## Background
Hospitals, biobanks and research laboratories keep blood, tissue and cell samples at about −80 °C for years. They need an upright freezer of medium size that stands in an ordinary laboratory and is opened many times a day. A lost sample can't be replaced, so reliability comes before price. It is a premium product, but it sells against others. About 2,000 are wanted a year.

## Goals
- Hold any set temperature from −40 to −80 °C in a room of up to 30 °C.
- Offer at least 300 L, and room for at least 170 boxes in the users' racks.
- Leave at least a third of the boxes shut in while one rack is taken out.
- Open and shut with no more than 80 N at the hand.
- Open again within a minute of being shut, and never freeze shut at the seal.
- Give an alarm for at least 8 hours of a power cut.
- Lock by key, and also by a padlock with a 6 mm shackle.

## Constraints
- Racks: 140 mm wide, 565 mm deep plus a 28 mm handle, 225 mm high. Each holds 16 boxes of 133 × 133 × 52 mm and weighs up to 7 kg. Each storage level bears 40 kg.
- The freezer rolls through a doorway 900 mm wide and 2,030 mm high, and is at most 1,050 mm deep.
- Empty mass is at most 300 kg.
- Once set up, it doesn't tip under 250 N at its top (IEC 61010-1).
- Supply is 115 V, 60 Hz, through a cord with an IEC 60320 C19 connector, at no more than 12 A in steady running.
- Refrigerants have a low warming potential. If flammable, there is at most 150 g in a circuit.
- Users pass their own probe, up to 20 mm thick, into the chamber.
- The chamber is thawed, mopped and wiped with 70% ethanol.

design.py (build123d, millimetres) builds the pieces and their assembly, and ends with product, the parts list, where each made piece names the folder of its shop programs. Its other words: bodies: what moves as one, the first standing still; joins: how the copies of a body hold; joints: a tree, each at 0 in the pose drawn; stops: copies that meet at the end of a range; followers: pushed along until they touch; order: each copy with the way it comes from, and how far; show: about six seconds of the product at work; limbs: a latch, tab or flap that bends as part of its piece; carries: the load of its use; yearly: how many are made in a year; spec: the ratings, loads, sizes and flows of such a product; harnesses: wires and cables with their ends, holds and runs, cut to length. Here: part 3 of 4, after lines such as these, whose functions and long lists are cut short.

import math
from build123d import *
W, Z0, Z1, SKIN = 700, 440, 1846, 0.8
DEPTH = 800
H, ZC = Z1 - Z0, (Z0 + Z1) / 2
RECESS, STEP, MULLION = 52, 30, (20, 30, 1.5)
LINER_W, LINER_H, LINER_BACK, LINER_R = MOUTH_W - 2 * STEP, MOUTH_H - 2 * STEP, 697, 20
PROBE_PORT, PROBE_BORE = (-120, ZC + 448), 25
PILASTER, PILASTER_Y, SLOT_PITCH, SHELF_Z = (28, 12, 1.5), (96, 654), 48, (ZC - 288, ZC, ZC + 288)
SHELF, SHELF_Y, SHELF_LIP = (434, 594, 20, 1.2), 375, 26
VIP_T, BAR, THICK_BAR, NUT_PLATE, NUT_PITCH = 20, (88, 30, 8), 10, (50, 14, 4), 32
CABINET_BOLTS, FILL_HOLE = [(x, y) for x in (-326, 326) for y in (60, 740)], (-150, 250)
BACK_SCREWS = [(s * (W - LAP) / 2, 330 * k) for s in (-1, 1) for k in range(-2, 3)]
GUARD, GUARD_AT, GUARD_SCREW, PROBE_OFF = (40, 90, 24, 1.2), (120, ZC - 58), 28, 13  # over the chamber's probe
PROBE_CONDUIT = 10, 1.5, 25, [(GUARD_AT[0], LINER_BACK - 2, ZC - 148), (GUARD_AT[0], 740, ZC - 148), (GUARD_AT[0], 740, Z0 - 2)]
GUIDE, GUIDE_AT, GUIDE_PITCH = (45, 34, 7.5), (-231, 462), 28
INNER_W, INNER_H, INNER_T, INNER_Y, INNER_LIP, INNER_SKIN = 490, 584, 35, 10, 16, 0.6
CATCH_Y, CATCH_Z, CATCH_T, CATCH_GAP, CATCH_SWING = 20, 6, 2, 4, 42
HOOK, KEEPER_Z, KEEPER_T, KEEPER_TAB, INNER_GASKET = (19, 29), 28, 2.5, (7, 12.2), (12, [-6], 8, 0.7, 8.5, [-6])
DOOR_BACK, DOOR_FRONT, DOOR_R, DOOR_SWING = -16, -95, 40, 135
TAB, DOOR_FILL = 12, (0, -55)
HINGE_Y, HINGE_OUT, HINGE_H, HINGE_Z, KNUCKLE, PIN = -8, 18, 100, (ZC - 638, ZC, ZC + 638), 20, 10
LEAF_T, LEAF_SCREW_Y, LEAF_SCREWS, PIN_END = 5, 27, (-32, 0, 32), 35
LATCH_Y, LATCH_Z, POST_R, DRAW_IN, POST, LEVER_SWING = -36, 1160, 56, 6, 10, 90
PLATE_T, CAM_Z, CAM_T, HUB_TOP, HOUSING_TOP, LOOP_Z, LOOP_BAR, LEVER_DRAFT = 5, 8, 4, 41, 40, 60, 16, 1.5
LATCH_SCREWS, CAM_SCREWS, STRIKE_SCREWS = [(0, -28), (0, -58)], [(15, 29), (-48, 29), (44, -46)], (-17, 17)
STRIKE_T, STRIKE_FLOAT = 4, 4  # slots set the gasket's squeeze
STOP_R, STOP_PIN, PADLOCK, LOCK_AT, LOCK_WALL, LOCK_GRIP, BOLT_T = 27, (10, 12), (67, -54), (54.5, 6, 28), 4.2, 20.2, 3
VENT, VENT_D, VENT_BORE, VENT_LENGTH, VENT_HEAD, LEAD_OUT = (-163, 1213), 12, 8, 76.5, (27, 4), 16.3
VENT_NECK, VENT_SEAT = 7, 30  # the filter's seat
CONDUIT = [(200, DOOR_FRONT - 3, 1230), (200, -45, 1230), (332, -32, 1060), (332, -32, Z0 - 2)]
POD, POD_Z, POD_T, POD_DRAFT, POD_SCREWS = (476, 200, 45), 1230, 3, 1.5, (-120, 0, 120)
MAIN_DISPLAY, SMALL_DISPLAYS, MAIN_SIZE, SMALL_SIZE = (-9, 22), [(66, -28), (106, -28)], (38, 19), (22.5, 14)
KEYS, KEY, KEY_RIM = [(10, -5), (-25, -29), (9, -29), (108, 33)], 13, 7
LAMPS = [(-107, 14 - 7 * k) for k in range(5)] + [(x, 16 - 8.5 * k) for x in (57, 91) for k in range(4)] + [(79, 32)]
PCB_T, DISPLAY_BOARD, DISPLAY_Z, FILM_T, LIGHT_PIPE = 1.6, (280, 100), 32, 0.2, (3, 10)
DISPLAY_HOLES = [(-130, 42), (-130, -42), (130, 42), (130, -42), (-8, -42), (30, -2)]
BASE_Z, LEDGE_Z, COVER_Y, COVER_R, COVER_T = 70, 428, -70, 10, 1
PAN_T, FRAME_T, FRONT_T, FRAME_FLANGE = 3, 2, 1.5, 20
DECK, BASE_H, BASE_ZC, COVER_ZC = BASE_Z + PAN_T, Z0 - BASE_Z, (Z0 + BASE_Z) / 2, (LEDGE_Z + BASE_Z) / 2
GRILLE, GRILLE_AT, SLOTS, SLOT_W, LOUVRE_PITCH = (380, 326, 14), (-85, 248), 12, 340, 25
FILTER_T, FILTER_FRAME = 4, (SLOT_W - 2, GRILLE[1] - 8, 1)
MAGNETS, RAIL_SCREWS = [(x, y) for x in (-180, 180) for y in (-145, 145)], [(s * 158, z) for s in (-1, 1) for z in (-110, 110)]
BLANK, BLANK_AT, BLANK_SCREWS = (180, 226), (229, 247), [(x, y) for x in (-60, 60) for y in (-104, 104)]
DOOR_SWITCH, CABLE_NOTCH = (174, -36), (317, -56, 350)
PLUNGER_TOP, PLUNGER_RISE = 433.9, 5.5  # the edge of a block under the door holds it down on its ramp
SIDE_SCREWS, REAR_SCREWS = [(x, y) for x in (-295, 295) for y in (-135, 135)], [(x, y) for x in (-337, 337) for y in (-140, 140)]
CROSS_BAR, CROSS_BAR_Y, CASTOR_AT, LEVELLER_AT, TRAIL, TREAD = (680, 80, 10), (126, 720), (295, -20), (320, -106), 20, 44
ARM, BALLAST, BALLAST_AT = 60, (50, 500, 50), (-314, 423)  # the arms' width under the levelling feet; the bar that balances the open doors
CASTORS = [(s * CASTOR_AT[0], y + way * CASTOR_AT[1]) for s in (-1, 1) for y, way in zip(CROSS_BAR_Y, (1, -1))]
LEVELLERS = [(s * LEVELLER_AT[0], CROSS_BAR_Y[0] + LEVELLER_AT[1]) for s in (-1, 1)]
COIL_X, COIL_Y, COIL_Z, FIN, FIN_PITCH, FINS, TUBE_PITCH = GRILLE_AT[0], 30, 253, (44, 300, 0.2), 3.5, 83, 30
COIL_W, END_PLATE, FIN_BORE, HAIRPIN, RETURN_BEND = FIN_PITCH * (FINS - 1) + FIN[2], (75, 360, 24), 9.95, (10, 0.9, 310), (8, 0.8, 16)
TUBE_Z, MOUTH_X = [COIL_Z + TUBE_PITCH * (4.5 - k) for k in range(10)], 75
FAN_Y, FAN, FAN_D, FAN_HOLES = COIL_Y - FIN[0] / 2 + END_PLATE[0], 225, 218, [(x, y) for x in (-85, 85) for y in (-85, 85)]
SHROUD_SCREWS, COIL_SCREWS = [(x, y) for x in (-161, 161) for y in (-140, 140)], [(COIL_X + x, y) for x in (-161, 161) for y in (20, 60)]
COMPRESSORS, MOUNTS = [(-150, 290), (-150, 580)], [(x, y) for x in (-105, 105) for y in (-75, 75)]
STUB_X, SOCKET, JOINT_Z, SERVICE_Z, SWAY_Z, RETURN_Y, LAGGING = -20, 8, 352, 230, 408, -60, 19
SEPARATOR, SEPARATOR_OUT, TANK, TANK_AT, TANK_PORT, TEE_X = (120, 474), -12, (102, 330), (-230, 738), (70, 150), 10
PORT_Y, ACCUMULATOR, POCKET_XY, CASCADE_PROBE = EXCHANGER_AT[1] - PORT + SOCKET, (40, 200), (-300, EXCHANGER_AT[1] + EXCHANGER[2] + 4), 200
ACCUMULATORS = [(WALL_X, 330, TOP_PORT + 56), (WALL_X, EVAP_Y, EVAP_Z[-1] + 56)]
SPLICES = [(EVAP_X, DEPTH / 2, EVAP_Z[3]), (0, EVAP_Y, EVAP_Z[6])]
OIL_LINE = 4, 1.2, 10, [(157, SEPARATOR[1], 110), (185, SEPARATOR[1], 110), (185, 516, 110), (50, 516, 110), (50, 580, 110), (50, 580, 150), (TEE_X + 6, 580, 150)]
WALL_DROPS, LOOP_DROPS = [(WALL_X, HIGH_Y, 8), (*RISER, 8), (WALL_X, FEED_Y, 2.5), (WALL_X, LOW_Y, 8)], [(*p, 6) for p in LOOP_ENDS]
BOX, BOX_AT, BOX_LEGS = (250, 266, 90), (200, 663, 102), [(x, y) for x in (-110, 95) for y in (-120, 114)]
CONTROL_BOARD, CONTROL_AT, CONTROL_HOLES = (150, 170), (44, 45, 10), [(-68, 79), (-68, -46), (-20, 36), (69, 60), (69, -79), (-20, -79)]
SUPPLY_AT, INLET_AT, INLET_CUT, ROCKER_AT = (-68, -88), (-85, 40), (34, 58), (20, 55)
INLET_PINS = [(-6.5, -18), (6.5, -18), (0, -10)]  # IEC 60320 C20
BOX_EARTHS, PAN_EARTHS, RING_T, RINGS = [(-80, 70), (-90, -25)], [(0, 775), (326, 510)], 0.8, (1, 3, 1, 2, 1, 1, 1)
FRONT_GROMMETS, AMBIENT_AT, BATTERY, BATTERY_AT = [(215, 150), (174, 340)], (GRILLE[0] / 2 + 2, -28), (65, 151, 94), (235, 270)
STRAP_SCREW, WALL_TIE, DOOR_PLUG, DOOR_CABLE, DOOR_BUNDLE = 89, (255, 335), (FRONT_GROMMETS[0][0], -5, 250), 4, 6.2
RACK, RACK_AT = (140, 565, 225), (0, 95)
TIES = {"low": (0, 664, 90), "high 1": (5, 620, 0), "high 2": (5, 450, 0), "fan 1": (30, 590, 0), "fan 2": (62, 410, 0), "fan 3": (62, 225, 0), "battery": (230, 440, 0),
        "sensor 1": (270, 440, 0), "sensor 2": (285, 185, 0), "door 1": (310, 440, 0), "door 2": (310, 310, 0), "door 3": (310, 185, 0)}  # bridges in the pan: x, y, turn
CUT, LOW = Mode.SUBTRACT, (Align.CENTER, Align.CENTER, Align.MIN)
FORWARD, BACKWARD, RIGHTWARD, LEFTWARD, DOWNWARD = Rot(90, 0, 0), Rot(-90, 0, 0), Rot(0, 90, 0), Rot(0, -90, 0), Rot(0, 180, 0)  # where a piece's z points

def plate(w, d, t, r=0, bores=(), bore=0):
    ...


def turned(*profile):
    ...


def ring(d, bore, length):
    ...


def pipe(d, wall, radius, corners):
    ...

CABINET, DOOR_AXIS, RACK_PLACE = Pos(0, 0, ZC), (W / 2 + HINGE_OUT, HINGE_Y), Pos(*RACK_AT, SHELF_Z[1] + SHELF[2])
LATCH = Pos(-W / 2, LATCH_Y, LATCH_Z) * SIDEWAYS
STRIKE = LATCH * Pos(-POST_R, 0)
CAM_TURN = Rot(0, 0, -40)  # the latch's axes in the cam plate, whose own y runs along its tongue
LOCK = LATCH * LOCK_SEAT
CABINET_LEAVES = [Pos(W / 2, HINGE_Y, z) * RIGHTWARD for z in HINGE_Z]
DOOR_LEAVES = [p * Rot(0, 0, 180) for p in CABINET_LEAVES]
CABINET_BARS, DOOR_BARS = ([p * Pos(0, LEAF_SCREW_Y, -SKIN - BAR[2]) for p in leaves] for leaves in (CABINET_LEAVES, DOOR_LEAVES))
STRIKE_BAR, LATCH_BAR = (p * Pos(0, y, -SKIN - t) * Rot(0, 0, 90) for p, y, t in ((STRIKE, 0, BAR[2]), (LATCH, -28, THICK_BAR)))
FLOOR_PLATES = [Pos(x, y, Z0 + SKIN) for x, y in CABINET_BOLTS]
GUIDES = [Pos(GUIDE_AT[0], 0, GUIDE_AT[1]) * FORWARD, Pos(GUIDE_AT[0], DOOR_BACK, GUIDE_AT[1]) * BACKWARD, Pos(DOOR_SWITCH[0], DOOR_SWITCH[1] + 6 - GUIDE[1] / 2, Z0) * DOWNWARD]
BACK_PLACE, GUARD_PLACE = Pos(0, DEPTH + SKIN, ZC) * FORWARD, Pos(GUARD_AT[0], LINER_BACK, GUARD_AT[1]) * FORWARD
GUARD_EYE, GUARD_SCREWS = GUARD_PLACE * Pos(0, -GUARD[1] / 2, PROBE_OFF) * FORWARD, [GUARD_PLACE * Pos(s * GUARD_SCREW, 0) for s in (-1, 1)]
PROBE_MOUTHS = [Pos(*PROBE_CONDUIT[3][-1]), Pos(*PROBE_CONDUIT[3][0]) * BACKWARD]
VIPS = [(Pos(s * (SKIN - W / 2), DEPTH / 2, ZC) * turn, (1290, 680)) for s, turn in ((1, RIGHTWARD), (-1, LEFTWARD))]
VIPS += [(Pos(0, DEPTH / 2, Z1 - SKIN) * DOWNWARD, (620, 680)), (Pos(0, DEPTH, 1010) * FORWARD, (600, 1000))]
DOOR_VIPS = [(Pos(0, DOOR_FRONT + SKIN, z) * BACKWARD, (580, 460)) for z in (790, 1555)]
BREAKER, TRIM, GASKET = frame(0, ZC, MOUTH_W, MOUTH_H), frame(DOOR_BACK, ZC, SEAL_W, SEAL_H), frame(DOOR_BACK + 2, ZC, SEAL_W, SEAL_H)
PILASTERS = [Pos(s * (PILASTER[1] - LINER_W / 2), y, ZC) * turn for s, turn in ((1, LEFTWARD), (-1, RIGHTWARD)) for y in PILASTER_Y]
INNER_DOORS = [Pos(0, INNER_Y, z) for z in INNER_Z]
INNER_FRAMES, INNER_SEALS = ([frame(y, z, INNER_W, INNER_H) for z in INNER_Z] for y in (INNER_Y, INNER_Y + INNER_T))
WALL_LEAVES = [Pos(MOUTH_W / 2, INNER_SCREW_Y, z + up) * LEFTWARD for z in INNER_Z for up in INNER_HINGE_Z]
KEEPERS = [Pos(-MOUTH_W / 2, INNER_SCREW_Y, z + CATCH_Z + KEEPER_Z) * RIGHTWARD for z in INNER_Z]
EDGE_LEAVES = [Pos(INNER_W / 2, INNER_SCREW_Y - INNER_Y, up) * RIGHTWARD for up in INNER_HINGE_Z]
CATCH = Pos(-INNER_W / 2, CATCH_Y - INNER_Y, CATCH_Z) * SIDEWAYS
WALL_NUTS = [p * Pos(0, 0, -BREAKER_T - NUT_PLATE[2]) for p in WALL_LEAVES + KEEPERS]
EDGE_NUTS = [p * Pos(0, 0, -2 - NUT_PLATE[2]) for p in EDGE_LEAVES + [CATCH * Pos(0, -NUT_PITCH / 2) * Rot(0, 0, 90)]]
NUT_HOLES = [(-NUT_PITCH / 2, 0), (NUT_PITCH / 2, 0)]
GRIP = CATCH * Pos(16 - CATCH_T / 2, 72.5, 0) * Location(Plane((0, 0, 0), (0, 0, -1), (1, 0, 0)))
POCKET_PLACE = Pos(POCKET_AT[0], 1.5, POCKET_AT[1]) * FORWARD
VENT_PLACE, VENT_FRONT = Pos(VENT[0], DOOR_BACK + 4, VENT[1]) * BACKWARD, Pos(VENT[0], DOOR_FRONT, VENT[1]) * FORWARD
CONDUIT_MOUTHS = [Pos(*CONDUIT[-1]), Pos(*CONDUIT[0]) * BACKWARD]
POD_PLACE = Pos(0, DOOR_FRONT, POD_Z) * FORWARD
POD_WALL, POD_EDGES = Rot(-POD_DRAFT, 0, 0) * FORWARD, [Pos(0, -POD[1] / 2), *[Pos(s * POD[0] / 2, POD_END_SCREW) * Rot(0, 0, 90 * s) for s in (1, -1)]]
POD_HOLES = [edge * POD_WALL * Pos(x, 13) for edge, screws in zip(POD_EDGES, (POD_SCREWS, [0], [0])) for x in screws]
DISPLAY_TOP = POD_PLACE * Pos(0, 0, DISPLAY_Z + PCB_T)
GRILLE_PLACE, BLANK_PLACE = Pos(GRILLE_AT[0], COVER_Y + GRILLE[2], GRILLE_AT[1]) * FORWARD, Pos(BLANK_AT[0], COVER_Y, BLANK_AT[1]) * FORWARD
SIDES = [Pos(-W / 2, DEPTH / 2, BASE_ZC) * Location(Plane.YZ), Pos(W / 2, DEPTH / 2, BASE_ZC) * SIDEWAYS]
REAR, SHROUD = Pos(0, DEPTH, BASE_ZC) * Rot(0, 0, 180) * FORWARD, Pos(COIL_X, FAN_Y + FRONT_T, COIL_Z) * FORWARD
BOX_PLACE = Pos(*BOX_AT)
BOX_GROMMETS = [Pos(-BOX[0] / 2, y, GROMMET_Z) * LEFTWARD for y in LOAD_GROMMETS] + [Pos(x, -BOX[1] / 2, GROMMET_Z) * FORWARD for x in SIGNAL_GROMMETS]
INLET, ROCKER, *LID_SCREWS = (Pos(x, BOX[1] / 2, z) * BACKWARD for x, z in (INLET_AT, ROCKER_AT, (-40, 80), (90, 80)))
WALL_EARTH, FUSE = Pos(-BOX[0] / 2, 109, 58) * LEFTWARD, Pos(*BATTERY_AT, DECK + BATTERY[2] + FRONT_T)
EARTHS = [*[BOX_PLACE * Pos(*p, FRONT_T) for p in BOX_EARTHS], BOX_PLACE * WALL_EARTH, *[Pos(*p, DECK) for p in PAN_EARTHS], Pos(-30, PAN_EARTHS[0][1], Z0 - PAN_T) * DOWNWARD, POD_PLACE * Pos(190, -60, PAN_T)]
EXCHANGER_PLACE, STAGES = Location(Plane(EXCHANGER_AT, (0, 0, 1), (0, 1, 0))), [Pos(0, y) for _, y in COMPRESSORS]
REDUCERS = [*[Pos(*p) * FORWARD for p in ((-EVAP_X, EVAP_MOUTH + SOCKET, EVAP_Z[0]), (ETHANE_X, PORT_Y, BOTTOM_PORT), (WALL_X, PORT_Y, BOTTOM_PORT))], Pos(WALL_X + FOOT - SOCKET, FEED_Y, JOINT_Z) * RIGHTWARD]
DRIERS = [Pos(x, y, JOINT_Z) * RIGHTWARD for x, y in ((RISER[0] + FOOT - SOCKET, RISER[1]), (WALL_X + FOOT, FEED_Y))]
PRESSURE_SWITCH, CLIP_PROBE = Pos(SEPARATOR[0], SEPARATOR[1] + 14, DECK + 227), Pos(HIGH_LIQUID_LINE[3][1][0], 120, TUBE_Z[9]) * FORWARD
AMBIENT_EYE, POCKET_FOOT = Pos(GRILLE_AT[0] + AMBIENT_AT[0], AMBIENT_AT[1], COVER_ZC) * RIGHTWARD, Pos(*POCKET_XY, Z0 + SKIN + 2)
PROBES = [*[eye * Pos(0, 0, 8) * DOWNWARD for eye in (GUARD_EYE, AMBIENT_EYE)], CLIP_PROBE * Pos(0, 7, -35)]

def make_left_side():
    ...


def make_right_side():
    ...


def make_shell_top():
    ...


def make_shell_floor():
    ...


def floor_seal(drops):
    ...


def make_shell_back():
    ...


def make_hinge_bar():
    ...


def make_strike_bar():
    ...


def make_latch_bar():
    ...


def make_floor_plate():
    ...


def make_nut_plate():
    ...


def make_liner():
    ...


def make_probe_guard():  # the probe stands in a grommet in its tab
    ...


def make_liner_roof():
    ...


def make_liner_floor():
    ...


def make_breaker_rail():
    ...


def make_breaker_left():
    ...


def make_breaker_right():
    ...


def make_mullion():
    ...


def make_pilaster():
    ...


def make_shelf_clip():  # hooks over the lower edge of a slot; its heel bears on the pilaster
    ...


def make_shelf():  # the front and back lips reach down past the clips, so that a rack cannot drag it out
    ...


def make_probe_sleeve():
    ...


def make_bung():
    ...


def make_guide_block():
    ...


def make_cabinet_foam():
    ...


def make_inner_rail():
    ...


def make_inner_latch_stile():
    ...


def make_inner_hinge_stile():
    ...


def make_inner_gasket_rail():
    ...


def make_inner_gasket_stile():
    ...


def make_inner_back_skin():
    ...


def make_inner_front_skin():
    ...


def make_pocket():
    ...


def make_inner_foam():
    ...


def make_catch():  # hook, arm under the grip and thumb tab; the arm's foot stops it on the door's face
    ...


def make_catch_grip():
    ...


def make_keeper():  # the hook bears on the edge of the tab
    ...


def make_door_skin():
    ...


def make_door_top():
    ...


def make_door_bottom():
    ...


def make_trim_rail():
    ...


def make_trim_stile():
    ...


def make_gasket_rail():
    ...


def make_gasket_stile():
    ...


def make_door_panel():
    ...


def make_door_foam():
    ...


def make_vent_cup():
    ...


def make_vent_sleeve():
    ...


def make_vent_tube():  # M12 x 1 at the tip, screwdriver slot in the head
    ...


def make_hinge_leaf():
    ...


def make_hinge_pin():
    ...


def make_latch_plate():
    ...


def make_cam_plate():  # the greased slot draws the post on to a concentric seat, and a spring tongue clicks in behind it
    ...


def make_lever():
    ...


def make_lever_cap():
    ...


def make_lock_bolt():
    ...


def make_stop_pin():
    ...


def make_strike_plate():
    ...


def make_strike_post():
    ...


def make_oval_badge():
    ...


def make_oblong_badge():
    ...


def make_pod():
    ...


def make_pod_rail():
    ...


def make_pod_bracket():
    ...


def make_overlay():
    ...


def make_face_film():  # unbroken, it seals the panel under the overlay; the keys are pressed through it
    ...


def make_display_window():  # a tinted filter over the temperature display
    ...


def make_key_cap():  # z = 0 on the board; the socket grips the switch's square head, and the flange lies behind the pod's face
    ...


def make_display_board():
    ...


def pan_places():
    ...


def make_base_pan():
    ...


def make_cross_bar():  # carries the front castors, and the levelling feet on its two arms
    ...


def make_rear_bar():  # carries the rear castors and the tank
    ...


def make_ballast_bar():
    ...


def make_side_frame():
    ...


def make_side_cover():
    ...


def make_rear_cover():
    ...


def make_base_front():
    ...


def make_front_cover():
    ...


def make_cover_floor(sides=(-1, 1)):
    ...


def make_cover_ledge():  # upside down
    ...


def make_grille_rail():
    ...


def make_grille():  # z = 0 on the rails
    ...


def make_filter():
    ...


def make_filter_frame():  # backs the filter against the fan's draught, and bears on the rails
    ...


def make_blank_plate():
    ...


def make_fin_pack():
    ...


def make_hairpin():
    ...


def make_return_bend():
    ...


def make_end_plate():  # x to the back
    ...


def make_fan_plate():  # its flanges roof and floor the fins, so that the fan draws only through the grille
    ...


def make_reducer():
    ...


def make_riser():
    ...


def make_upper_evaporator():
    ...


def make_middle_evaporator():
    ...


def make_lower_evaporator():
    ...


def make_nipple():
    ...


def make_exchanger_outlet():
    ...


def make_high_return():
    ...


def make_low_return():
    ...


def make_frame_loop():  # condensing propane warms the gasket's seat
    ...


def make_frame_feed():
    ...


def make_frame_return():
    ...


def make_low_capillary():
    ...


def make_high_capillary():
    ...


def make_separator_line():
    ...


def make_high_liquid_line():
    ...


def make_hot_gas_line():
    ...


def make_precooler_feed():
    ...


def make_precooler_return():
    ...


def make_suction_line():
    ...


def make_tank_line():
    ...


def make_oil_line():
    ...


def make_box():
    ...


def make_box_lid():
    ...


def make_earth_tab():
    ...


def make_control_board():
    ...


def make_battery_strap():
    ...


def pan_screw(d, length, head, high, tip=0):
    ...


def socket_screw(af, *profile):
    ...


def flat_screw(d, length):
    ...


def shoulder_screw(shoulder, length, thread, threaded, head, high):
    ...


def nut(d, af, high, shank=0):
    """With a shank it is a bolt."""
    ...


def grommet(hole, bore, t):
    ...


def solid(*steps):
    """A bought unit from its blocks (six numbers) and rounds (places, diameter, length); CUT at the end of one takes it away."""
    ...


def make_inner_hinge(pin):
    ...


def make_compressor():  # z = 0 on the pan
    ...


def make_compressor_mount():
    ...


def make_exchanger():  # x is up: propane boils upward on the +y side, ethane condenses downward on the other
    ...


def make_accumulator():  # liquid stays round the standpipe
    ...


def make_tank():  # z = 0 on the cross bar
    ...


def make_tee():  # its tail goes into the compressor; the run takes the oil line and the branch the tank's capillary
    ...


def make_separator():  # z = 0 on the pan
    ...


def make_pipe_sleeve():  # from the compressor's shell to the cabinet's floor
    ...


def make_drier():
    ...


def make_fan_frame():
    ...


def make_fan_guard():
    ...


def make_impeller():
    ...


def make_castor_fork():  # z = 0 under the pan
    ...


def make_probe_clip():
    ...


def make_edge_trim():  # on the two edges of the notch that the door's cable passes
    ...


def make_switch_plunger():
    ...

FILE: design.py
def make_mains_inlet():  # the inlet, and beside it the rocker of the breaker
    x, y = (size / 2 - 0.2 for size in INLET_CUT)
    pins = [step for u, v in INLET_PINS for step in ((u - 2.5, u + 2.5, v - 1, v + 1, -21, -1), (u - 3.15, u + 3.15, v - 0.4, v + 0.4, -39, -30))]
    return solid((-x - 2, x + 2, -y - 2, y + 2, 0, 3), (-x, x, -y, y, -30, 0), (-x - 0.8, x + 0.8, -4, 4, -5, -1.6), (-14.8, 14.8, -25, -3, -20, 3, CUT), (-14, 14, 6, 24, 3, 6), *pins)


def make_rack():  # four levels, four boxes deep; x across, y to the back
    w, d, h = RACK
    bays = [(70 + 141 * i, 1 + 56 * k) for i in range(4) for k in range(4)]  # 139 x 138 x 55, for standard 2 inch cryoboxes
    return solid((-w / 2, w / 2, 0, d, 0, h), *[(-w / 2, w / 2 - 1, y - 69, y + 69, z, z + 55, CUT) for y, z in bays], ([Pos(0, y, z + 26) * RIGHTWARD for y, z in bays], 40, w, CUT),
                 (-45, 45, -28, 0, h / 2, h / 2 + 6), (-39, 39, -22, 0, h / 2, h / 2 + 6, CUT))


if __name__ == "__main__":
    m5, m4, m3, tapping = flat_screw(5, 12), pan_screw(4, 8, 8, 3.1), pan_screw(3, 6, 5.6, 2.4), pan_screw(3.5, 9.5, 6.6, 2.9, 2.8)
    leaf, nut_plate, skin_vip = make_hinge_leaf(), make_nut_plate(), lambda size: plate(*size, VIP_T)
    short_screw = pan_screw(3.5, 6.5, 6.6, 2.9, 2.8)
    (studs, legs, strap), stud, lock_nut = pan_places(), Cylinder(2, 12, align=LOW), nut(4, 7, 5)
    catches, keys, box = [d * CATCH for d in INNER_DOORS], [DISPLAY_TOP * Pos(*p) for p in KEYS], BOX_PLACE
    supply, board = box * Pos(*SUPPLY_AT, FRONT_T), box * Pos(*CONTROL_AT)

    def each(places, piece):
        return [place * piece for place in places]

    assembly = Compound(children=[
        Pos(0, 0, BASE_Z) * make_base_pan(),  # Base pan-1
        Pos(0, CROSS_BAR_Y[0], DECK) * make_cross_bar(),  # Cross bar-1
        Pos(0, CROSS_BAR_Y[1], DECK) * Rot(0, 0, 180) * make_rear_bar(),  # Rear bar-1
        Pos(*BALLAST_AT, DECK) * make_ballast_bar(),  # Ballast bar-1
        *each([p * Pos(0, 0, COVER_T) for p in SIDES], make_side_frame()),  # Side frame
        Pos(0, FRONT_T, BASE_ZC) * FORWARD * make_base_front(),  # Base front-1
        *each(SIDES, make_side_cover()),  # Side cover
        REAR * Pos(0, 0, -FRONT_T) * make_rear_cover(),  # Rear cover-1
        *each([p * Pos(*at) * DOWNWARD for p in SIDES for at in SIDE_SCREWS] + [REAR * Pos(*at, COVER_T - FRONT_T) for at in REAR_SCREWS], tapping),  # Cover screw
        make_front_cover(),  # Front cover-1
        Pos(0, 0, BASE_Z) * make_cover_floor(),  # Cover floor-1
        Pos(0, 0, LEDGE_Z) * DOWNWARD * make_cover_ledge(),  # Cover ledge-1
        *each([Pos(GRILLE_AT[0], 0, COVER_ZC) * Rot(0, a, 0) for a in (0, 180)], make_grille_rail()),  # Grille rail
        *each([Pos(GRILLE_AT[0] + x, -1.2, COVER_ZC + z) * FORWARD for x, z in RAIL_SCREWS], tapping),  # Rail screw
        GRILLE_PLACE * make_grille(),  # Grille-1
        *each([GRILLE_PLACE * Pos(*p) for p in MAGNETS], Cylinder(3, 3, align=LOW)),  # Magnet
        GRILLE_PLACE * Pos(0, 0, FILTER_FRAME[2]) * make_filter(),  # Filter-1
        GRILLE_PLACE * make_filter_frame(),  # Filter frame-1
        BLANK_PLACE * make_blank_plate(),  # Blank plate-1
        *each([BLANK_PLACE * Pos(*p, COVER_T) for p in BLANK_SCREWS], short_screw),  # Blank screw
        Pos(W / 2, *CABLE_NOTCH[1:]) * make_edge_trim(),  # Edge trim-1
        Pos(*DOOR_SWITCH, LEDGE_Z) * solid((-11, 11, -14, 14, 0, 2), (-9, 9, -12, 12, -30, 0), (-9.5, 9.5, -4, 4, -4, -1.1), (-3.1, 3.1, -8.1, 8.1, -20, 2, CUT), *[(x - 0.4, x + 0.4, -2.4, 2.4, -38, -30) for x in (-4, 4)]),  # Door switch-1
        Pos(*DOOR_SWITCH, PLUNGER_TOP) * make_switch_plunger(),  # Switch plunger-1
        *each([Pos(*p, BASE_Z) for p in CASTORS], turned((0, 30), (6, 30), (6, 0), (29, 0), (29, -7.9), (5, -7.9), (5, -13.1), (8, -13.1), (8, -15), (0, -15))),  # Castor stem
        *each([Pos(*p, BASE_Z) for p in CASTORS], make_castor_fork()),  # Castor fork
        *each([Pos(x - TREAD / 2, y + TRAIL, 25) * RIGHTWARD for x, y in CASTORS], turned((4.05, -0.9), (25, 0, 3), (25, TREAD, 3), (4.05, TREAD + 0.9))),  # Castor wheel
        *each([Pos(*p, DECK + CROSS_BAR[2]) for p in CASTORS], nut(12, 18, 14.4)),  # Castor nut
        *each([Pos(*p, BASE_Z) * DOWNWARD for p in LEVELLERS], nut(10, 16, 5)),  # Foot nut
        *each([Pos(*p) for p in LEVELLERS], turned((0, 0), (25, 0), (25, 4), (10, 13), (4, 13), (4, 18), (7.5, 18), (7.5, 24), (5, 24), (5, 94), (0, 94))),  # Levelling foot

        Pos(COIL_X - COIL_W / 2, COIL_Y, COIL_Z) * Location(Plane.YZ) * make_fin_pack(),  # Fin pack-1
        *each([Pos(COIL_X, FAN_Y - END_PLATE[0] / 2, COIL_Z) * Rot(0, a, 0) * Pos(COIL_W / 2) * Location(Plane.YZ) for a in (0, 180)], make_end_plate()),  # End plate
        *each([Pos(MOUTH_X - HAIRPIN[2], COIL_Y, z - TUBE_PITCH / 2) * FORWARD for z in TUBE_Z[::2]], make_hairpin()),  # Hairpin
        *each([Pos(MOUTH_X + RETURN_BEND[2] - SOCKET, COIL_Y, z - TUBE_PITCH / 2) * Rot(0, 0, 180) * FORWARD for z in TUBE_Z[5:9:2]], make_return_bend()),  # Return bend
        Pos(COIL_X, FRONT_T, COIL_Z) * solid((-150, 150, 0, COIL_Y - FIN[0] / 2 - FRONT_T, -154, 154), (-140, 140, 0, COIL_Y, -145, 145, CUT)),  # Duct seal-1
        *each([Pos(*p, BASE_Z) for p in COIL_SCREWS + strap], stud),  # Pan stud
        *each([Pos(*p, DECK + FRONT_T) for p in COIL_SCREWS + strap], lock_nut),  # Pan nut
        SHROUD * make_fan_plate(),  # Fan plate-1
        *each([SHROUD * Pos(*p) * DOWNWARD for p in SHROUD_SCREWS], tapping),  # Shroud screw
        SHROUD * DOWNWARD * make_fan_frame(),  # Fan-1
        SHROUD * DOWNWARD * make_impeller(),  # Impeller-1
        SHROUD * DOWNWARD * Pos(0, 0, 80) * make_fan_guard(),  # Fan guard-1
        *each([side * Pos(*p, FRONT_T) for side in (SHROUD, SHROUD * DOWNWARD * Pos(0, 0, 80)) for p in FAN_HOLES], pan_screw(4, 12, 8, 3.1)),  # Fan screw
        *each([side * Pos(*p, -4) * DOWNWARD for side in (SHROUD, SHROUD * DOWNWARD * Pos(0, 0, 80)) for p in FAN_HOLES], lock_nut),  # Fan nut
        *each([Pos(*p, BASE_Z) for p in studs], Cylinder(3, 30, align=LOW)),  # Compressor stud
        *each([Pos(*p, DECK) for p in studs], make_compressor_mount()),  # Rubber mount
        *each([Pos(*p, DECK) for p in COMPRESSORS], make_compressor()),  # Compressor
        *each([Pos(*p, DECK) for p in studs], ring(9, 6.4, 16)),  # Mount sleeve
        *each([Pos(*p, DECK + 16) for p in studs], ring(24, 6.4, 1.6)),  # Mount washer
        *each([Pos(*p, DECK + 17.6) for p in studs], nut(6, 10, 7)),  # Mount nut
        *each([Pos(*p) * RIGHTWARD for p in ((STUB_X, COMPRESSORS[0][1], 150), (*OIL_LINE[3][0][:2], SERVICE_Z))], turned((0, 0), (2, 0), (2, 35), (5.5, 37), (5.5, 60), (0, 60))),  # Charging valve
        Pos(*SEPARATOR, DECK) * make_separator(),  # Oil separator-1
        Pos(*TANK_AT, DECK + CROSS_BAR[2]) * make_tank(),  # Expansion tank-1
        *each([Pos(*p, BASE_Z) * DOWNWARD for p in (SEPARATOR, TANK_AT)], nut(8, 13, 9.2)),  # Vessel nut
        PRESSURE_SWITCH * solid(([(0, 0, -SOCKET)], 6.3, 38), ([(0, 0, 30)], 22, 30), *[(x - 0.4, x + 0.4, -2.4, 2.4, 60, 68) for x in (-4, 4)]),  # Pressure switch-1
        Pos(STUB_X, *OIL_LINE[3][-1][1:]) * make_tee(),  # Tee-1
        make_hot_gas_line(),  # Hot gas line-1
        make_frame_feed(),  # Frame feed-1
        make_frame_loop(),  # Frame loop-1
        make_frame_return(),  # Frame return-1
        make_high_liquid_line(),  # High liquid line-1
        make_precooler_feed(),  # Precooler feed-1
        make_precooler_return(),  # Precooler return-1
        make_separator_line(),  # Separator line-1
        make_oil_line(),  # Oil line-1
        make_tank_line(),  # Tank line-1
        *each(STAGES, make_suction_line()),  # Suction line
        *each(STAGES, make_pipe_sleeve()),  # Pipe sleeve
        *each(DRIERS, make_drier()),  # Drier
        *each(REDUCERS, make_reducer()),  # Reducer
        make_riser(),  # Riser-1
        EXCHANGER_PLACE * make_exchanger(),  # Cascade exchanger-1
        make_exchanger_outlet(),  # Exchanger outlet-1
        make_upper_evaporator(),  # Upper evaporator-1
        make_middle_evaporator(),  # Middle evaporator-1
        make_lower_evaporator(),  # Lower evaporator-1
        *each([Pos(*p) * turn * Pos(0, 0, -SOCKET) for p, turn in zip(SPLICES, (BACKWARD, RIGHTWARD))], make_nipple()),  # Nipple
        *each([Pos(*p) for p in ACCUMULATORS], make_accumulator()),  # Accumulator
        make_high_return(),  # High return-1
        make_low_return(),  # Low return-1
        make_high_capillary(),  # High capillary-1
        make_low_capillary(),  # Low capillary-1
        Pos(0, 0, Z0) * floor_seal(WALL_DROPS),  # Pipe seal-1
        Pos(0, 0, Z0) * floor_seal(LOOP_DROPS),  # Loop seal-1

        Pos(-W / 2, DEPTH / 2, ZC) * RIGHTWARD * make_left_side(),  # Left side-1
        Pos(W / 2, DEPTH / 2, ZC) * LEFTWARD * make_right_side(),  # Right side-1
        Pos(0, 0, Z1) * DOWNWARD * make_shell_top(),  # Shell top-1
        Pos(0, 0, Z0) * make_shell_floor(),  # Shell floor-1
        BACK_PLACE * make_shell_back(),  # Shell back-1
        *each([BACK_PLACE * Pos(*p) * DOWNWARD for p in BACK_SCREWS], tapping),  # Back screw
        *each(CABINET_BARS + DOOR_BARS, make_hinge_bar()),  # Hinge bar
        STRIKE_BAR * make_strike_bar(),  # Strike bar-1
        *each(FLOOR_PLATES, make_floor_plate()),  # Floor plate
        *each([Pos(*p, Z0 - FRAME_T) * DOWNWARD for p in CABINET_BOLTS], nut(8, 13, 5.3, 12)),  # Cabinet bolt
        *each([p for p, _ in VIPS[:2]], skin_vip(VIPS[0][1])),  # Side vacuum panel
        VIPS[2][0] * skin_vip(VIPS[2][1]),  # Top vacuum panel-1
        VIPS[3][0] * skin_vip(VIPS[3][1]),  # Back vacuum panel-1
        CABINET * make_liner(),  # Liner-1
        CABINET * Pos(0, 0, LINER_H / 2) * make_liner_roof(),  # Liner roof-1
        CABINET * Pos(0, 0, -LINER_H / 2 - SKIN) * make_liner_floor(),  # Liner floor-1
        *each(BREAKER[::2], make_breaker_rail()),  # Breaker rail
        BREAKER[1] * make_breaker_left(),  # Breaker left-1
        BREAKER[3] * make_breaker_right(),  # Breaker right-1
        *each(WALL_NUTS + [d * p for d in INNER_DOORS for p in EDGE_NUTS], nut_plate),  # Nut plate
        Pos(0, RECESS + MULLION[0] / 2, ZC) * make_mullion(),  # Mullion-1
        Pos(PROBE_PORT[0], LINER_BACK + SKIN, PROBE_PORT[1]) * BACKWARD * make_probe_sleeve(),  # Probe sleeve-1
        *each([Pos(PROBE_PORT[0], y, PROBE_PORT[1]) * turn for y, turn in ((LINER_BACK - 3, BACKWARD), (DEPTH + SKIN + 3, FORWARD))], make_bung()),  # Bung
        make_cabinet_foam(),  # Cabinet foam-1
        *each([Pos(*p, Z0) * DOWNWARD for p in (FILL_HOLE, DOOR_FILL)], Cylinder(25, 0.2, align=LOW)),  # Foil patch
        *each(PILASTERS, make_pilaster()),  # Pilaster
        *each([Pos(s * (LINER_W / 2 - PILASTER[1]), y, z) * Rot(0, 0, 90 + 90 * s) * Pos(0, 0.75) * FORWARD for z in SHELF_Z for s in (-1, 1) for y in PILASTER_Y], make_shelf_clip()),  # Shelf clip
        *each([Pos(0, SHELF_Y, z + SHELF[2]) * DOWNWARD for z in SHELF_Z], make_shelf()),  # Shelf
        RACK_PLACE * make_rack(),  # Rack-1
        RACK_PLACE * Pos(0, 70, 1) * solid((-66.5, 66.5, -66.5, 66.5, 0, 52), (-65.5, 65.5, -65.5, 65.5, 1, 51, CUT)),  # Cryobox-1
        *each(GUIDES, make_guide_block()),  # Guide block
        *each([p * Pos(s * GUIDE_PITCH / 2, 0, 3) for p in GUIDES for s in (-1, 1)], tapping),  # Guide screw

        *each([p for sides in INNER_FRAMES for p in sides[::2]], make_inner_rail()),  # Inner rail
        *each([sides[1] for sides in INNER_FRAMES], make_inner_latch_stile()),  # Inner latch stile
        *each([sides[3] for sides in INNER_FRAMES], make_inner_hinge_stile()),  # Inner hinge stile
        *each([d * Pos(0, 1.5 + INNER_SKIN) * FORWARD for d in INNER_DOORS], make_inner_front_skin()),  # Inner front skin
        *each([d * Pos(0, INNER_T - 1.5) * FORWARD for d in INNER_DOORS], make_inner_back_skin()),  # Inner back skin
        *each(INNER_DOORS, make_inner_foam()),  # Inner foam
        *each([d * POCKET_PLACE for d in INNER_DOORS], make_pocket()),  # Finger pocket
        *each([p for sides in INNER_SEALS for p in sides[::2]], make_inner_gasket_rail()),  # Inner gasket rail
        *each([p for sides in INNER_SEALS for p in sides[1::2]], make_inner_gasket_stile()),  # Inner gasket stile

        *each(WALL_LEAVES, make_inner_hinge(True)),  # Inner pin leaf
        *each([d * p for d in INNER_DOORS for p in EDGE_LEAVES], make_inner_hinge(False)),  # Inner socket leaf
        *each(KEEPERS, make_keeper()),  # Keeper
        *each([p * Pos(*at, 2.5) for p in WALL_LEAVES + [d * p for d in INNER_DOORS for p in EDGE_LEAVES] for at in NUT_HOLES], flat_screw(4, 10)),  # Inner screw
        *each([p * Pos(*at, KEEPER_T) for p in KEEPERS for at in NUT_HOLES], socket_screw(2.5, (0, -10), (2, -10), (2, 0), (3.8, 0), (3.8, 0.4), (2, 2.2), (0, 2.2))),  # Keeper screw
        *each(catches, ring(15, 5.3, CATCH_GAP)),  # Catch washer
        *each([p * Pos(0, 0, CATCH_GAP) for p in catches], make_catch()),  # Catch
        *each([d * GRIP for d in INNER_DOORS], make_catch_grip()),  # Catch grip
        *each([p * Pos(0, 0, CATCH_GAP + CATCH_T) for p in catches], ring(8, 5.3, 2)),  # Catch wave washer
        *each([p * Pos(0, 0, -2) for p in catches], shoulder_screw(5, 10, 4, 8, 9, 2)),  # Catch pivot

        CABINET * make_door_skin(),  # Door skin-1
        Pos(0, 0, Z1) * DOWNWARD * make_door_top(),  # Door top-1
        Pos(0, 0, Z0) * make_door_bottom(),  # Door bottom-1
        LATCH_BAR * make_latch_bar(),  # Latch bar-1
        *each([p for p, _ in DOOR_VIPS], skin_vip(DOOR_VIPS[0][1])),  # Door vacuum panel
        pipe(16, 1.5, 35, CONDUIT),  # Conduit-1
        *each(CONDUIT_MOUTHS, ring(14, DOOR_BUNDLE, 12)),  # Cable bush
        make_door_foam(),  # Door foam-1
        Pos(0, DOOR_BACK + 3, ZC) * BACKWARD * make_door_panel(),  # Door panel-1
        *each(TRIM[::2], make_trim_rail()),  # Trim rail
        *each(TRIM[1::2], make_trim_stile()),  # Trim stile
        *each(GASKET[::2], make_gasket_rail()),  # Gasket rail
        *each(GASKET[1::2], make_gasket_stile()),  # Gasket stile
        VENT_PLACE * make_vent_cup(),  # Port cup-1
        VENT_FRONT * Pos(0, 0, -SKIN) * DOWNWARD * make_vent_sleeve(),  # Port sleeve-1
        VENT_PLACE * Pos(0, 0, -15.5) * make_vent_tube(),  # Port tube-1
        VENT_PLACE * Pos(0, 0, -20) * DOWNWARD * ring(15, VENT_D + 0.05, 45),  # Port heater-1
        VENT_PLACE * Pos(0, 0, -15.5 - VENT_SEAT) * DOWNWARD * Cylinder(VENT_BORE / 2 + 0.3, 30, align=LOW),  # Port filter-1
        VENT_FRONT * nut(12, 18, 6),  # Port nut-1
        VENT_FRONT * Pos(LEAD_OUT, 0) * grommet(8, 5, SKIN),  # Heater grommet-1
        Pos(-198, DOOR_FRONT, 1734) * FORWARD * make_oval_badge(),  # Oval badge-1
        Pos(165, DOOR_FRONT, 1731) * FORWARD * make_oblong_badge(),  # Oblong badge-1
        *each(CABINET_LEAVES + DOOR_LEAVES, leaf),  # Hinge leaf
        *each([Pos(*DOOR_AXIS, z) for z in HINGE_Z], make_hinge_pin()),  # Hinge pin
        *each([Pos(*DOOR_AXIS, z - 1) for z in HINGE_Z], ring(20, 10.5, 2)),  # Hinge washer
        *each([p * Pos(x, LEAF_SCREW_Y, LEAF_T) for p in CABINET_LEAVES + DOOR_LEAVES for x in LEAF_SCREWS], m5),  # Hinge screw

        STRIKE * make_strike_plate(),  # Strike plate-1
        STRIKE * Pos(0, 0, STRIKE_T) * make_strike_post(),  # Strike post-1
        LATCH * make_latch_plate(),  # Latch plate-1
        *each([STRIKE * Pos(0, y, STRIKE_T) for y in STRIKE_SCREWS], socket_screw(3, (0, -12), (2.5, -12), (2.5, 0), (4.75, 0), (4.75, 0.4), (2.5, 2.75), (0, 2.75))),  # Strike screw
        *each([LATCH * Pos(*p, PLATE_T) for p in LATCH_SCREWS], m5),  # Latch screw
        LATCH * Pos(0, STOP_R) * make_stop_pin(),  # Stop pin-1
        LATCH * make_lever(),  # Lever-1
        LATCH * Pos(0, 0, CAM_Z) * CAM_TURN.inverse() * make_cam_plate(),  # Cam plate-1
        *each([LATCH * Pos(*p, CAM_Z) * DOWNWARD for p in CAM_SCREWS], flat_screw(4, 12)),  # Cam screw
        *each([LATCH * Pos(0, 0, PLATE_T + 1) * DOWNWARD, LATCH * Pos(0, 0, HUB_TOP)], turned((6.03, 1), (10, 1), (10, 0), (7, 0), (7, -11), (6.03, -11))),  # Lever bush
        LATCH * Pos(0, 0, HUB_TOP + 1) * ring(18, 13, 3),  # Lever wave washer-1
        LATCH * Pos(0, 0, PLATE_T) * shoulder_screw(12, 40, 10, 16, 18, 8),  # Lever pivot-1
        LATCH * Pos(0, 0, LOOP_Z + 3) * make_lever_cap(),  # Lever cap-1
        LOCK * solid(([(0, 0, -20)], 19, 20), *[(-10, 10, y, y + 2, -20, 0, CUT) for y in (-10, 8)], ([(0, 0)], 23, 2.5), ([(0, 0, -20)], 13.1, 23, CUT)),  # Lock barrel-1
        LOCK * solid(([(0, 0, -LOCK_GRIP)], 13, LOCK_GRIP + 2.5), (-3.5, 3.5, -3.5, 3.5, -23, -LOCK_GRIP), ([(0, 0, -23)], 4, 9, CUT), (-1.1, 1.1, -3.9, 3.9, -13, 2.5, CUT)),  # Lock plug-1
        LOCK * Pos(0, 0, -LOCK_WALL) * DOWNWARD * Rot(0, 0, 90) * nut(19, 22, 3),  # Lock nut-1
        LOCK * Pos(0, 0, -LOCK_GRIP - BOLT_T) * make_lock_bolt(),  # Lock bolt-1
        LOCK * Pos(0, 0, -LOCK_GRIP - BOLT_T) * DOWNWARD * ring(12, 4.3, 1),  # Lock washer-1
        LOCK * Pos(0, 0, -LOCK_GRIP - BOLT_T - 1) * DOWNWARD * nut(4, 7, 2.8, 8),  # Lock screw-1

        POD_PLACE * make_pod(),  # Pod-1
        POD_PLACE * POD_EDGES[0] * make_pod_rail(),  # Pod rail-1
        *each([POD_PLACE * p for p in POD_EDGES[1:]], make_pod_bracket()),  # Pod bracket
        *each([POD_PLACE * p for p in POD_HOLES], tapping),  # Pod screw
        POD_PLACE * Pos(0, 0, POD[2]) * make_face_film(),  # Face film-1
        POD_PLACE * Pos(0, 0, POD[2] + FILM_T) * make_overlay(),  # Overlay-1
        POD_PLACE * Pos(0, 0, POD[2] + FILM_T) * make_display_window(),  # Display window-1
        *each([POD_PLACE * Pos(*p, POD[2]) * DOWNWARD for p in LAMPS], Cylinder(LIGHT_PIPE[0] / 2 + 0.02, LIGHT_PIPE[1], align=LOW)),  # Light pipe
        POD_PLACE * Pos(0, 0, DISPLAY_Z) * make_display_board(),  # Display board-1
        *each([POD_PLACE * Pos(*p, DISPLAY_Z) * DOWNWARD for p in DISPLAY_HOLES], pan_screw(2.9, 9.5, 5.5, 2.4, 2.3)),  # Display screw
        DISPLAY_TOP * Pos(*MAIN_DISPLAY) * plate(*MAIN_SIZE, 10.5),  # Temperature display-1
        *each([DISPLAY_TOP * Pos(*p) for p in SMALL_DISPLAYS], plate(*SMALL_SIZE, 10.5)),  # Small display
        *each(keys, solid((-3, 3, -3, 3, 0, 3.5), ([(0, 0, 1.75)], 3.6, 2, CUT))),  # Key switch
        *each(keys, solid(([(0, 0, 2)], 3.5, 2.3), (-1.2, 1.2, -1.2, 1.2, 4.3, 7.3))),  # Key stem
        *each(keys, make_key_cap()),  # Key cap

        *each([Pos(*p, BASE_Z) for p in legs], ring(7.1, 4, 32)),  # Box leg
        box * make_box(),  # Electrics box-1
        *each([box * Pos(*p, FRONT_T) for p in BOX_LEGS], m4),  # Box screw
        box * Pos(0, 0, BOX[2] + 1) * DOWNWARD * make_box_lid(),  # Box lid-1
        *each([box * p * Pos(0, 0, 1) for p in LID_SCREWS], tapping),  # Lid screw
        *each([box * p for p in BOX_GROMMETS] + [Pos(x, 0, z) * FORWARD for x, z in FRONT_GROMMETS], grommet(16, 12, FRONT_T)),  # Grommet
        *each([board * Pos(*p, -CONTROL_AT[2]) for p in CONTROL_HOLES], ring(4.2, 3, CONTROL_AT[2])),  # Board leg
        board * make_control_board(),  # Control board-1
        *each([board * Pos(*p, PCB_T) for p in CONTROL_HOLES], m3),  # Board screw
        supply * solid((-39, 26, -25.5, 25.5, 0, 28), (26, 39, -25.5, 25.5, 0, 18), ([(-27.5, 0), (27.5, 0)], 3, 6, CUT)),  # Power supply-1
        *each([supply * Pos(x, 0, -FRONT_T) * DOWNWARD for x in (-27.5, 27.5)], m3),  # Supply screw
        box * INLET * make_mains_inlet(),  # Mains inlet-1
        box * ROCKER * solid((-10.5, 10.5, -7.5, 7.5, 0, 2), (-7, 7, -5, 5, 2, 5), (-9.4, 9.4, -6.3, 6.3, -12.5, 0), (-10.1, 10.1, -2, 2, -4, -1.6), *[(x - 0.4, x + 0.4, -2.4, 2.4, -20, -12.5) for x in (0, 7)]),  # Battery switch-1
        *each([p * Pos(0, 0, -t) for p, t in zip(EARTHS, [FRONT_T] * 3 + [PAN_T] * 4)], stud),  # Earth stud
        *each([p * Pos(0, 0, -PAN_T) for p in EARTHS[5:]], make_earth_tab()),  # Earth tab
        *each([p * Pos(0, 0, RING_T * n) for p, n in zip(EARTHS, RINGS)], lock_nut),  # Earth nut
        Pos(*BATTERY_AT, DECK) * solid((-BATTERY[0] / 2, BATTERY[0] / 2, -BATTERY[1] / 2, BATTERY[1] / 2, 0, BATTERY[2]), *[(x - 2.4, x + 2.4, y0, y1, z, BATTERY[2] + 5) for x in (-22, 22) for y0, y1, z in ((56, 57, BATTERY[2]), (56, 66, BATTERY[2] + 4.2))]),  # Battery-1
        Pos(*BATTERY_AT, DECK) * make_battery_strap(),  # Battery strap-1
        FUSE * solid((-10, 10, 10, 45, 0, 14), (-2, 2, 18, 37, 14, 21), *[(x - 0.4, x + 0.4, 45, 53, 4.6, 9.4) for x in (-5, 5)]),  # Battery fuse-1
        *each(PROBES, Cylinder(3, 70, align=LOW)),  # Probe
        *each([GUARD_EYE, AMBIENT_EYE], grommet(9, 5, 1.2)),  # Probe grommet
        GUARD_PLACE * make_probe_guard(),  # Probe guard-1
        *each([p * Pos(0, 0, GUARD[3]) for p in GUARD_SCREWS], short_screw),  # Guard screw
        pipe(*PROBE_CONDUIT),  # Probe conduit-1
        *each(PROBE_MOUTHS, ring(8, 2.4, 12)),  # Probe bush
        POCKET_FOOT * solid(([(0, 0)], 8, CASCADE_PROBE), ([(0, 0)], 6.4, CASCADE_PROBE - 2, CUT)),  # Probe pocket-1
        POCKET_FOOT * Pos(0, 0, -15) * Cylinder(3, CASCADE_PROBE, align=LOW),  # Cascade probe-1
        Pos(*POCKET_XY, Z0) * DOWNWARD * grommet(8, 5, SKIN),  # Pocket grommet-1
        CLIP_PROBE * make_probe_clip(),  # Probe clip-1
    ])


def copies(*names):
    """Copies by name: "Pin 2-4" is Pin-2, Pin-3 and Pin-4, "Pin 3" is Pin-3, and "Pin" is Pin-1."""
    found = []
    for name in names:
        stem, _, numbers = name.rpartition(" ") if name[-1].isdigit() else (name, "", "1")
        found += [name] if name[0] == "@" else [f"{stem}-{k}" for k in range(int(numbers.split("-")[0]), int(numbers.split("-")[-1]) + 1)]
    return found


def made(material, finish, *names, **more):
    return {name: {"folder": name.lower().replace(" ", "_"), "material": material, "finish": finish, **more} for name in names}


def standard(size, *names):
    return {name: {"bought": size} for name in names}


def bought(what, material, finish, grams, **more):
    return {"bought": what, "material": material, "finish": finish, "grams": grams, **more}


def thread(male, d, pitch, start, end, at=(0, 0)):
    return {"male": male, "d": d, "pitch": pitch, "from": [*at, start], "to": [*at, end]}


def joined(how, first, *others):
    """Each of the others is joined to the first, or, where there are as many of both, each to its own."""
    first, others = copies(first), copies(*others)
    return [[other, first[k * len(first) // len(others)], how] for k, other in enumerate(others)]


def put(way, travel, *names):
    return {"put": copies(*names), "from": list(way), "travel": travel}


def singly(way, travel, *names):
    return [put(way, travel, name) for name in [n.replace("-", " ") for n in copies(*names)]]


def lead(path, *names, **more):
    return {"put": copies(*names), "path": [list(move) for move in path], **more}


def group(name, first, *steps):
    return {"group": name, "steps": [{"put": copies(first)}, *steps]}


def in_place(how, *names):
    return {"put": copies(*names), "in_place": how}


def point(place, *at):
    return [round(v, 2) for v in (place * Pos(*at)).position]


def joint(name, kind, on, at, axis, span=None, **more):
    return {"name": name, "type": kind, "on": on, "moves": name, "at": list(at), "axis": list(axis), **({"range": list(span)} if span else {}), **more}


LEFT, RIGHT, FRONT, BACK, BELOW, ABOVE = (-1, 0, 0), (1, 0, 0), (0, -1, 0), (0, 1, 0), (0, 0, -1), (0, 0, 1)
WHITE, OPEN, KEYWAY = "#ecebe6 paint", {"lever": LEVER_SWING, "door": DOOR_SWING}, LOCK.z_axis.direction
CASTOR, LOCK_UNIT, FAN_UNIT = "low machine castor 50 x 44, swivel, stem M12 x 30, nylon wheel, 250 kg", "steel cam lock 19 x 20, square spigot 7, 90 degrees, holds 25 N m", "axial fan 225 x 225 x 80, 115 V 40 W, 650 m3/h, thermally protected"
TACT, PLUNGER = "tactile push switch 6 x 6, surface mount, square head at 7.3, 1.6 N", "refrigerator door switch, snap-in, sprung plunger, stroke 7, switches at 4, 250 V 2.5 A"
COMPRESSOR = "hermetic compressor 115 V 60 Hz 420 W, R290 or R170, with start relay, overload protector and rubber mounts"


def inner_door(k):
    """The copies of an inner door, and the steps that build it."""
    one, two = lambda name: f"{name} {k + 1}", lambda name, n=2, skip=0: f"{name} {skip + n * k + 1}-{skip + n * k + n}"
    rails, gaskets, stiles, nuts = 2 * k + 1, two("Inner gasket rail"), two("Inner gasket stile"), 7 + 3 * k
    steps = [put(ABOVE, 600, one("Inner front skin"), one("Inner back skin")),
             group(f"latch stile {k}", one("Inner latch stile"), put(RIGHT, 30, f"Nut plate {nuts + 2}")), put(LEFT, 40, f"@latch stile {k}"),
             group(f"hinge stile {k}", one("Inner hinge stile"), put(LEFT, 30, f"Nut plate {nuts}-{nuts + 1}")), put(RIGHT, 40, f"@hinge stile {k}"),
             put(FRONT, 30, one("Finger pocket")), in_place("poured", one("Inner foam")), put(ABOVE, 40, f"Inner rail {rails + 1}"),
             put(BACK, 20, gaskets), put(BACK, 20, stiles), put(RIGHT, 20, two("Inner socket leaf")), put(RIGHT, 20, two("Inner screw", 4, 8)),
             put(LEFT, 20, one("Catch washer")), group(f"catch {k}", one("Catch"), put(ABOVE, 60, one("Catch grip"))), put(LEFT, 80, f"@catch {k}"),
             put(LEFT, 30, one("Catch wave washer")), put(LEFT, 30, one("Catch pivot"))]
    held = copies(two("Inner rail"), gaskets, stiles, two("Inner socket leaf"), two("Inner screw", 4, 8), two("Nut plate", 3, 6),
                  *map(one, ("Inner latch stile", "Inner hinge stile", "Inner front skin", "Inner back skin", "Inner foam", "Finger pocket", "Catch washer", "Catch wave washer", "Catch pivot")))
    return held, group(f"inner door {k}", f"Inner rail {rails}", *steps)


def end(on, by, at, out, **more):
    return {"on": on, "by": by, "at": list(at), "out": list(out), **more}


def socket(ref, board="Control board-1", **more):
    return {"board": board, "ref": ref, **more}


def ties(*names):
    return {name: {"tie": "Base pan-1", "at": [*TIES[name][:2], DECK + 4], "along": list(RIGHT if TIES[name][2] else BACK)} for name in names}


def fork(at, along):
    return {"at": list(at), "along": list(along)}


def stuck(on, at, along):
    return {"by": "tape", "on": on, **fork(at, along)}


def through(k, reach=12):
    """Points on both sides of a grommet of the box, from the inside out."""
    return [point(BOX_PLACE * BOX_GROMMETS[k - 1], 0, 0, z) for z in (-reach, reach)]


def earth(k, out, layer=0):
    seat = EARTHS[k - 1]
    return end(f"Earth stud-{k}", "ring M4", point(seat, 0, 0, RING_T * layer), out, row=point(Rot(seat.orientation), 0, 0, 1))


def bond(name, after, first, second, *way):
    return {"name": name, "after": after, "ends": {"a": first, "b": second}, "runs": [["a", *way, "b"]], "wires": [["PE", "a.1", "b.1", "2.5 mm2 green-yellow"]]}


def load(name, k, unit, size, amps, ring_out, lengths, *way):
    """Live, neutral and earth from the box to a motor."""
    held, inside = [w for w in way if isinstance(w, str) and w in TIES], point(BOX_PLACE * BOX_GROMMETS[k - 1], 0, 0, -30)
    return {"name": name, "after": "Battery switch-1", "ends": {"board": socket(f"J{k + 2}"), "earth": earth(2, ring_out, k - 1), "unit": unit}, "holds": {"y": fork(inside, LEFT), **ties(*held)},
            "runs": [["board", lengths[0], "y"], ["earth", lengths[1], "y"], {"via": ["y", lengths[2], *through(k), *way, "unit"], "cover": "sleeve"}],
            "wires": [[name.split()[0].upper(), "board.1", "unit.1", f"{size} black", amps], ["N", "board.2", "unit.2", f"{size} white", amps], ["PE", "earth.1", "unit.3", f"{size} green-yellow"]]}


def terminal_box(k):
    return end(f"Compressor-{k}", "screw", (COMPRESSORS[k - 1][0] + 40, COMPRESSORS[k - 1][1] + 95, DECK + 90), RIGHT, row=list(BACK), pitch=5)


def tabs(on, out, *places, wide=4.8):
    return end(on, f"spade {wide}", [sum(v) / len(places) for v in zip(*places)], out, pins={str(k): list(p) for k, p in enumerate(places, 1)})


def door_plug(out, other):  # behind the blank plate, so that the door can be lifted off
    return end("Base front-1", "Micro-Fit 2x3", DOOR_PLUG, out, row=list(RIGHT), mates=f"{other}.plug")


def door_cores(start, stop, *earth_pins):
    cores = ("V12", "red", 0.4), ("GND", "blue", 0.4), ("TX", "white", 0.01), ("RX", "green", 0.01)
    return {"wires": [["PE", *earth_pins, "0.75 mm2 flex green-yellow"]],
            "cables": [{"kind": "4x0.14 flex cable", "d": DOOR_CABLE, "from": start, "to": stop, "cores": [[net, str(k), str(k), colour, amps] for k, (net, colour, amps) in enumerate(cores, 1)]}]}


def act(name, moved, start, stop, grip, at, by, *curve):
    return {"act": name, "joint": moved, "from": start, "to": stop, "grip": grip, "at": at, "hold": "Base pan-1", "by": by, "curve": [list(p) for p in curve], "source": "worked"}


SEALING = [list(pair) for pair in zip(copies("Gasket stile 1-2", "Gasket rail 1-2"), copies("Breaker left", "Breaker right", "Breaker rail 1-2"))]
GRASP, LATCHING = point(LATCH, 30, 198, LOOP_Z + 4), [copies("Lever wave washer", "Lever bush 2"), copies("Cam plate", "Strike post"), *SEALING]
SUPPLY_END = BOX_PLACE * Pos(*SUPPLY_AT, FRONT_T) * Pos(39, 0, 13)
INLET_TABS = [point(BOX_PLACE * INLET, *p, -34) for p in INLET_PINS]
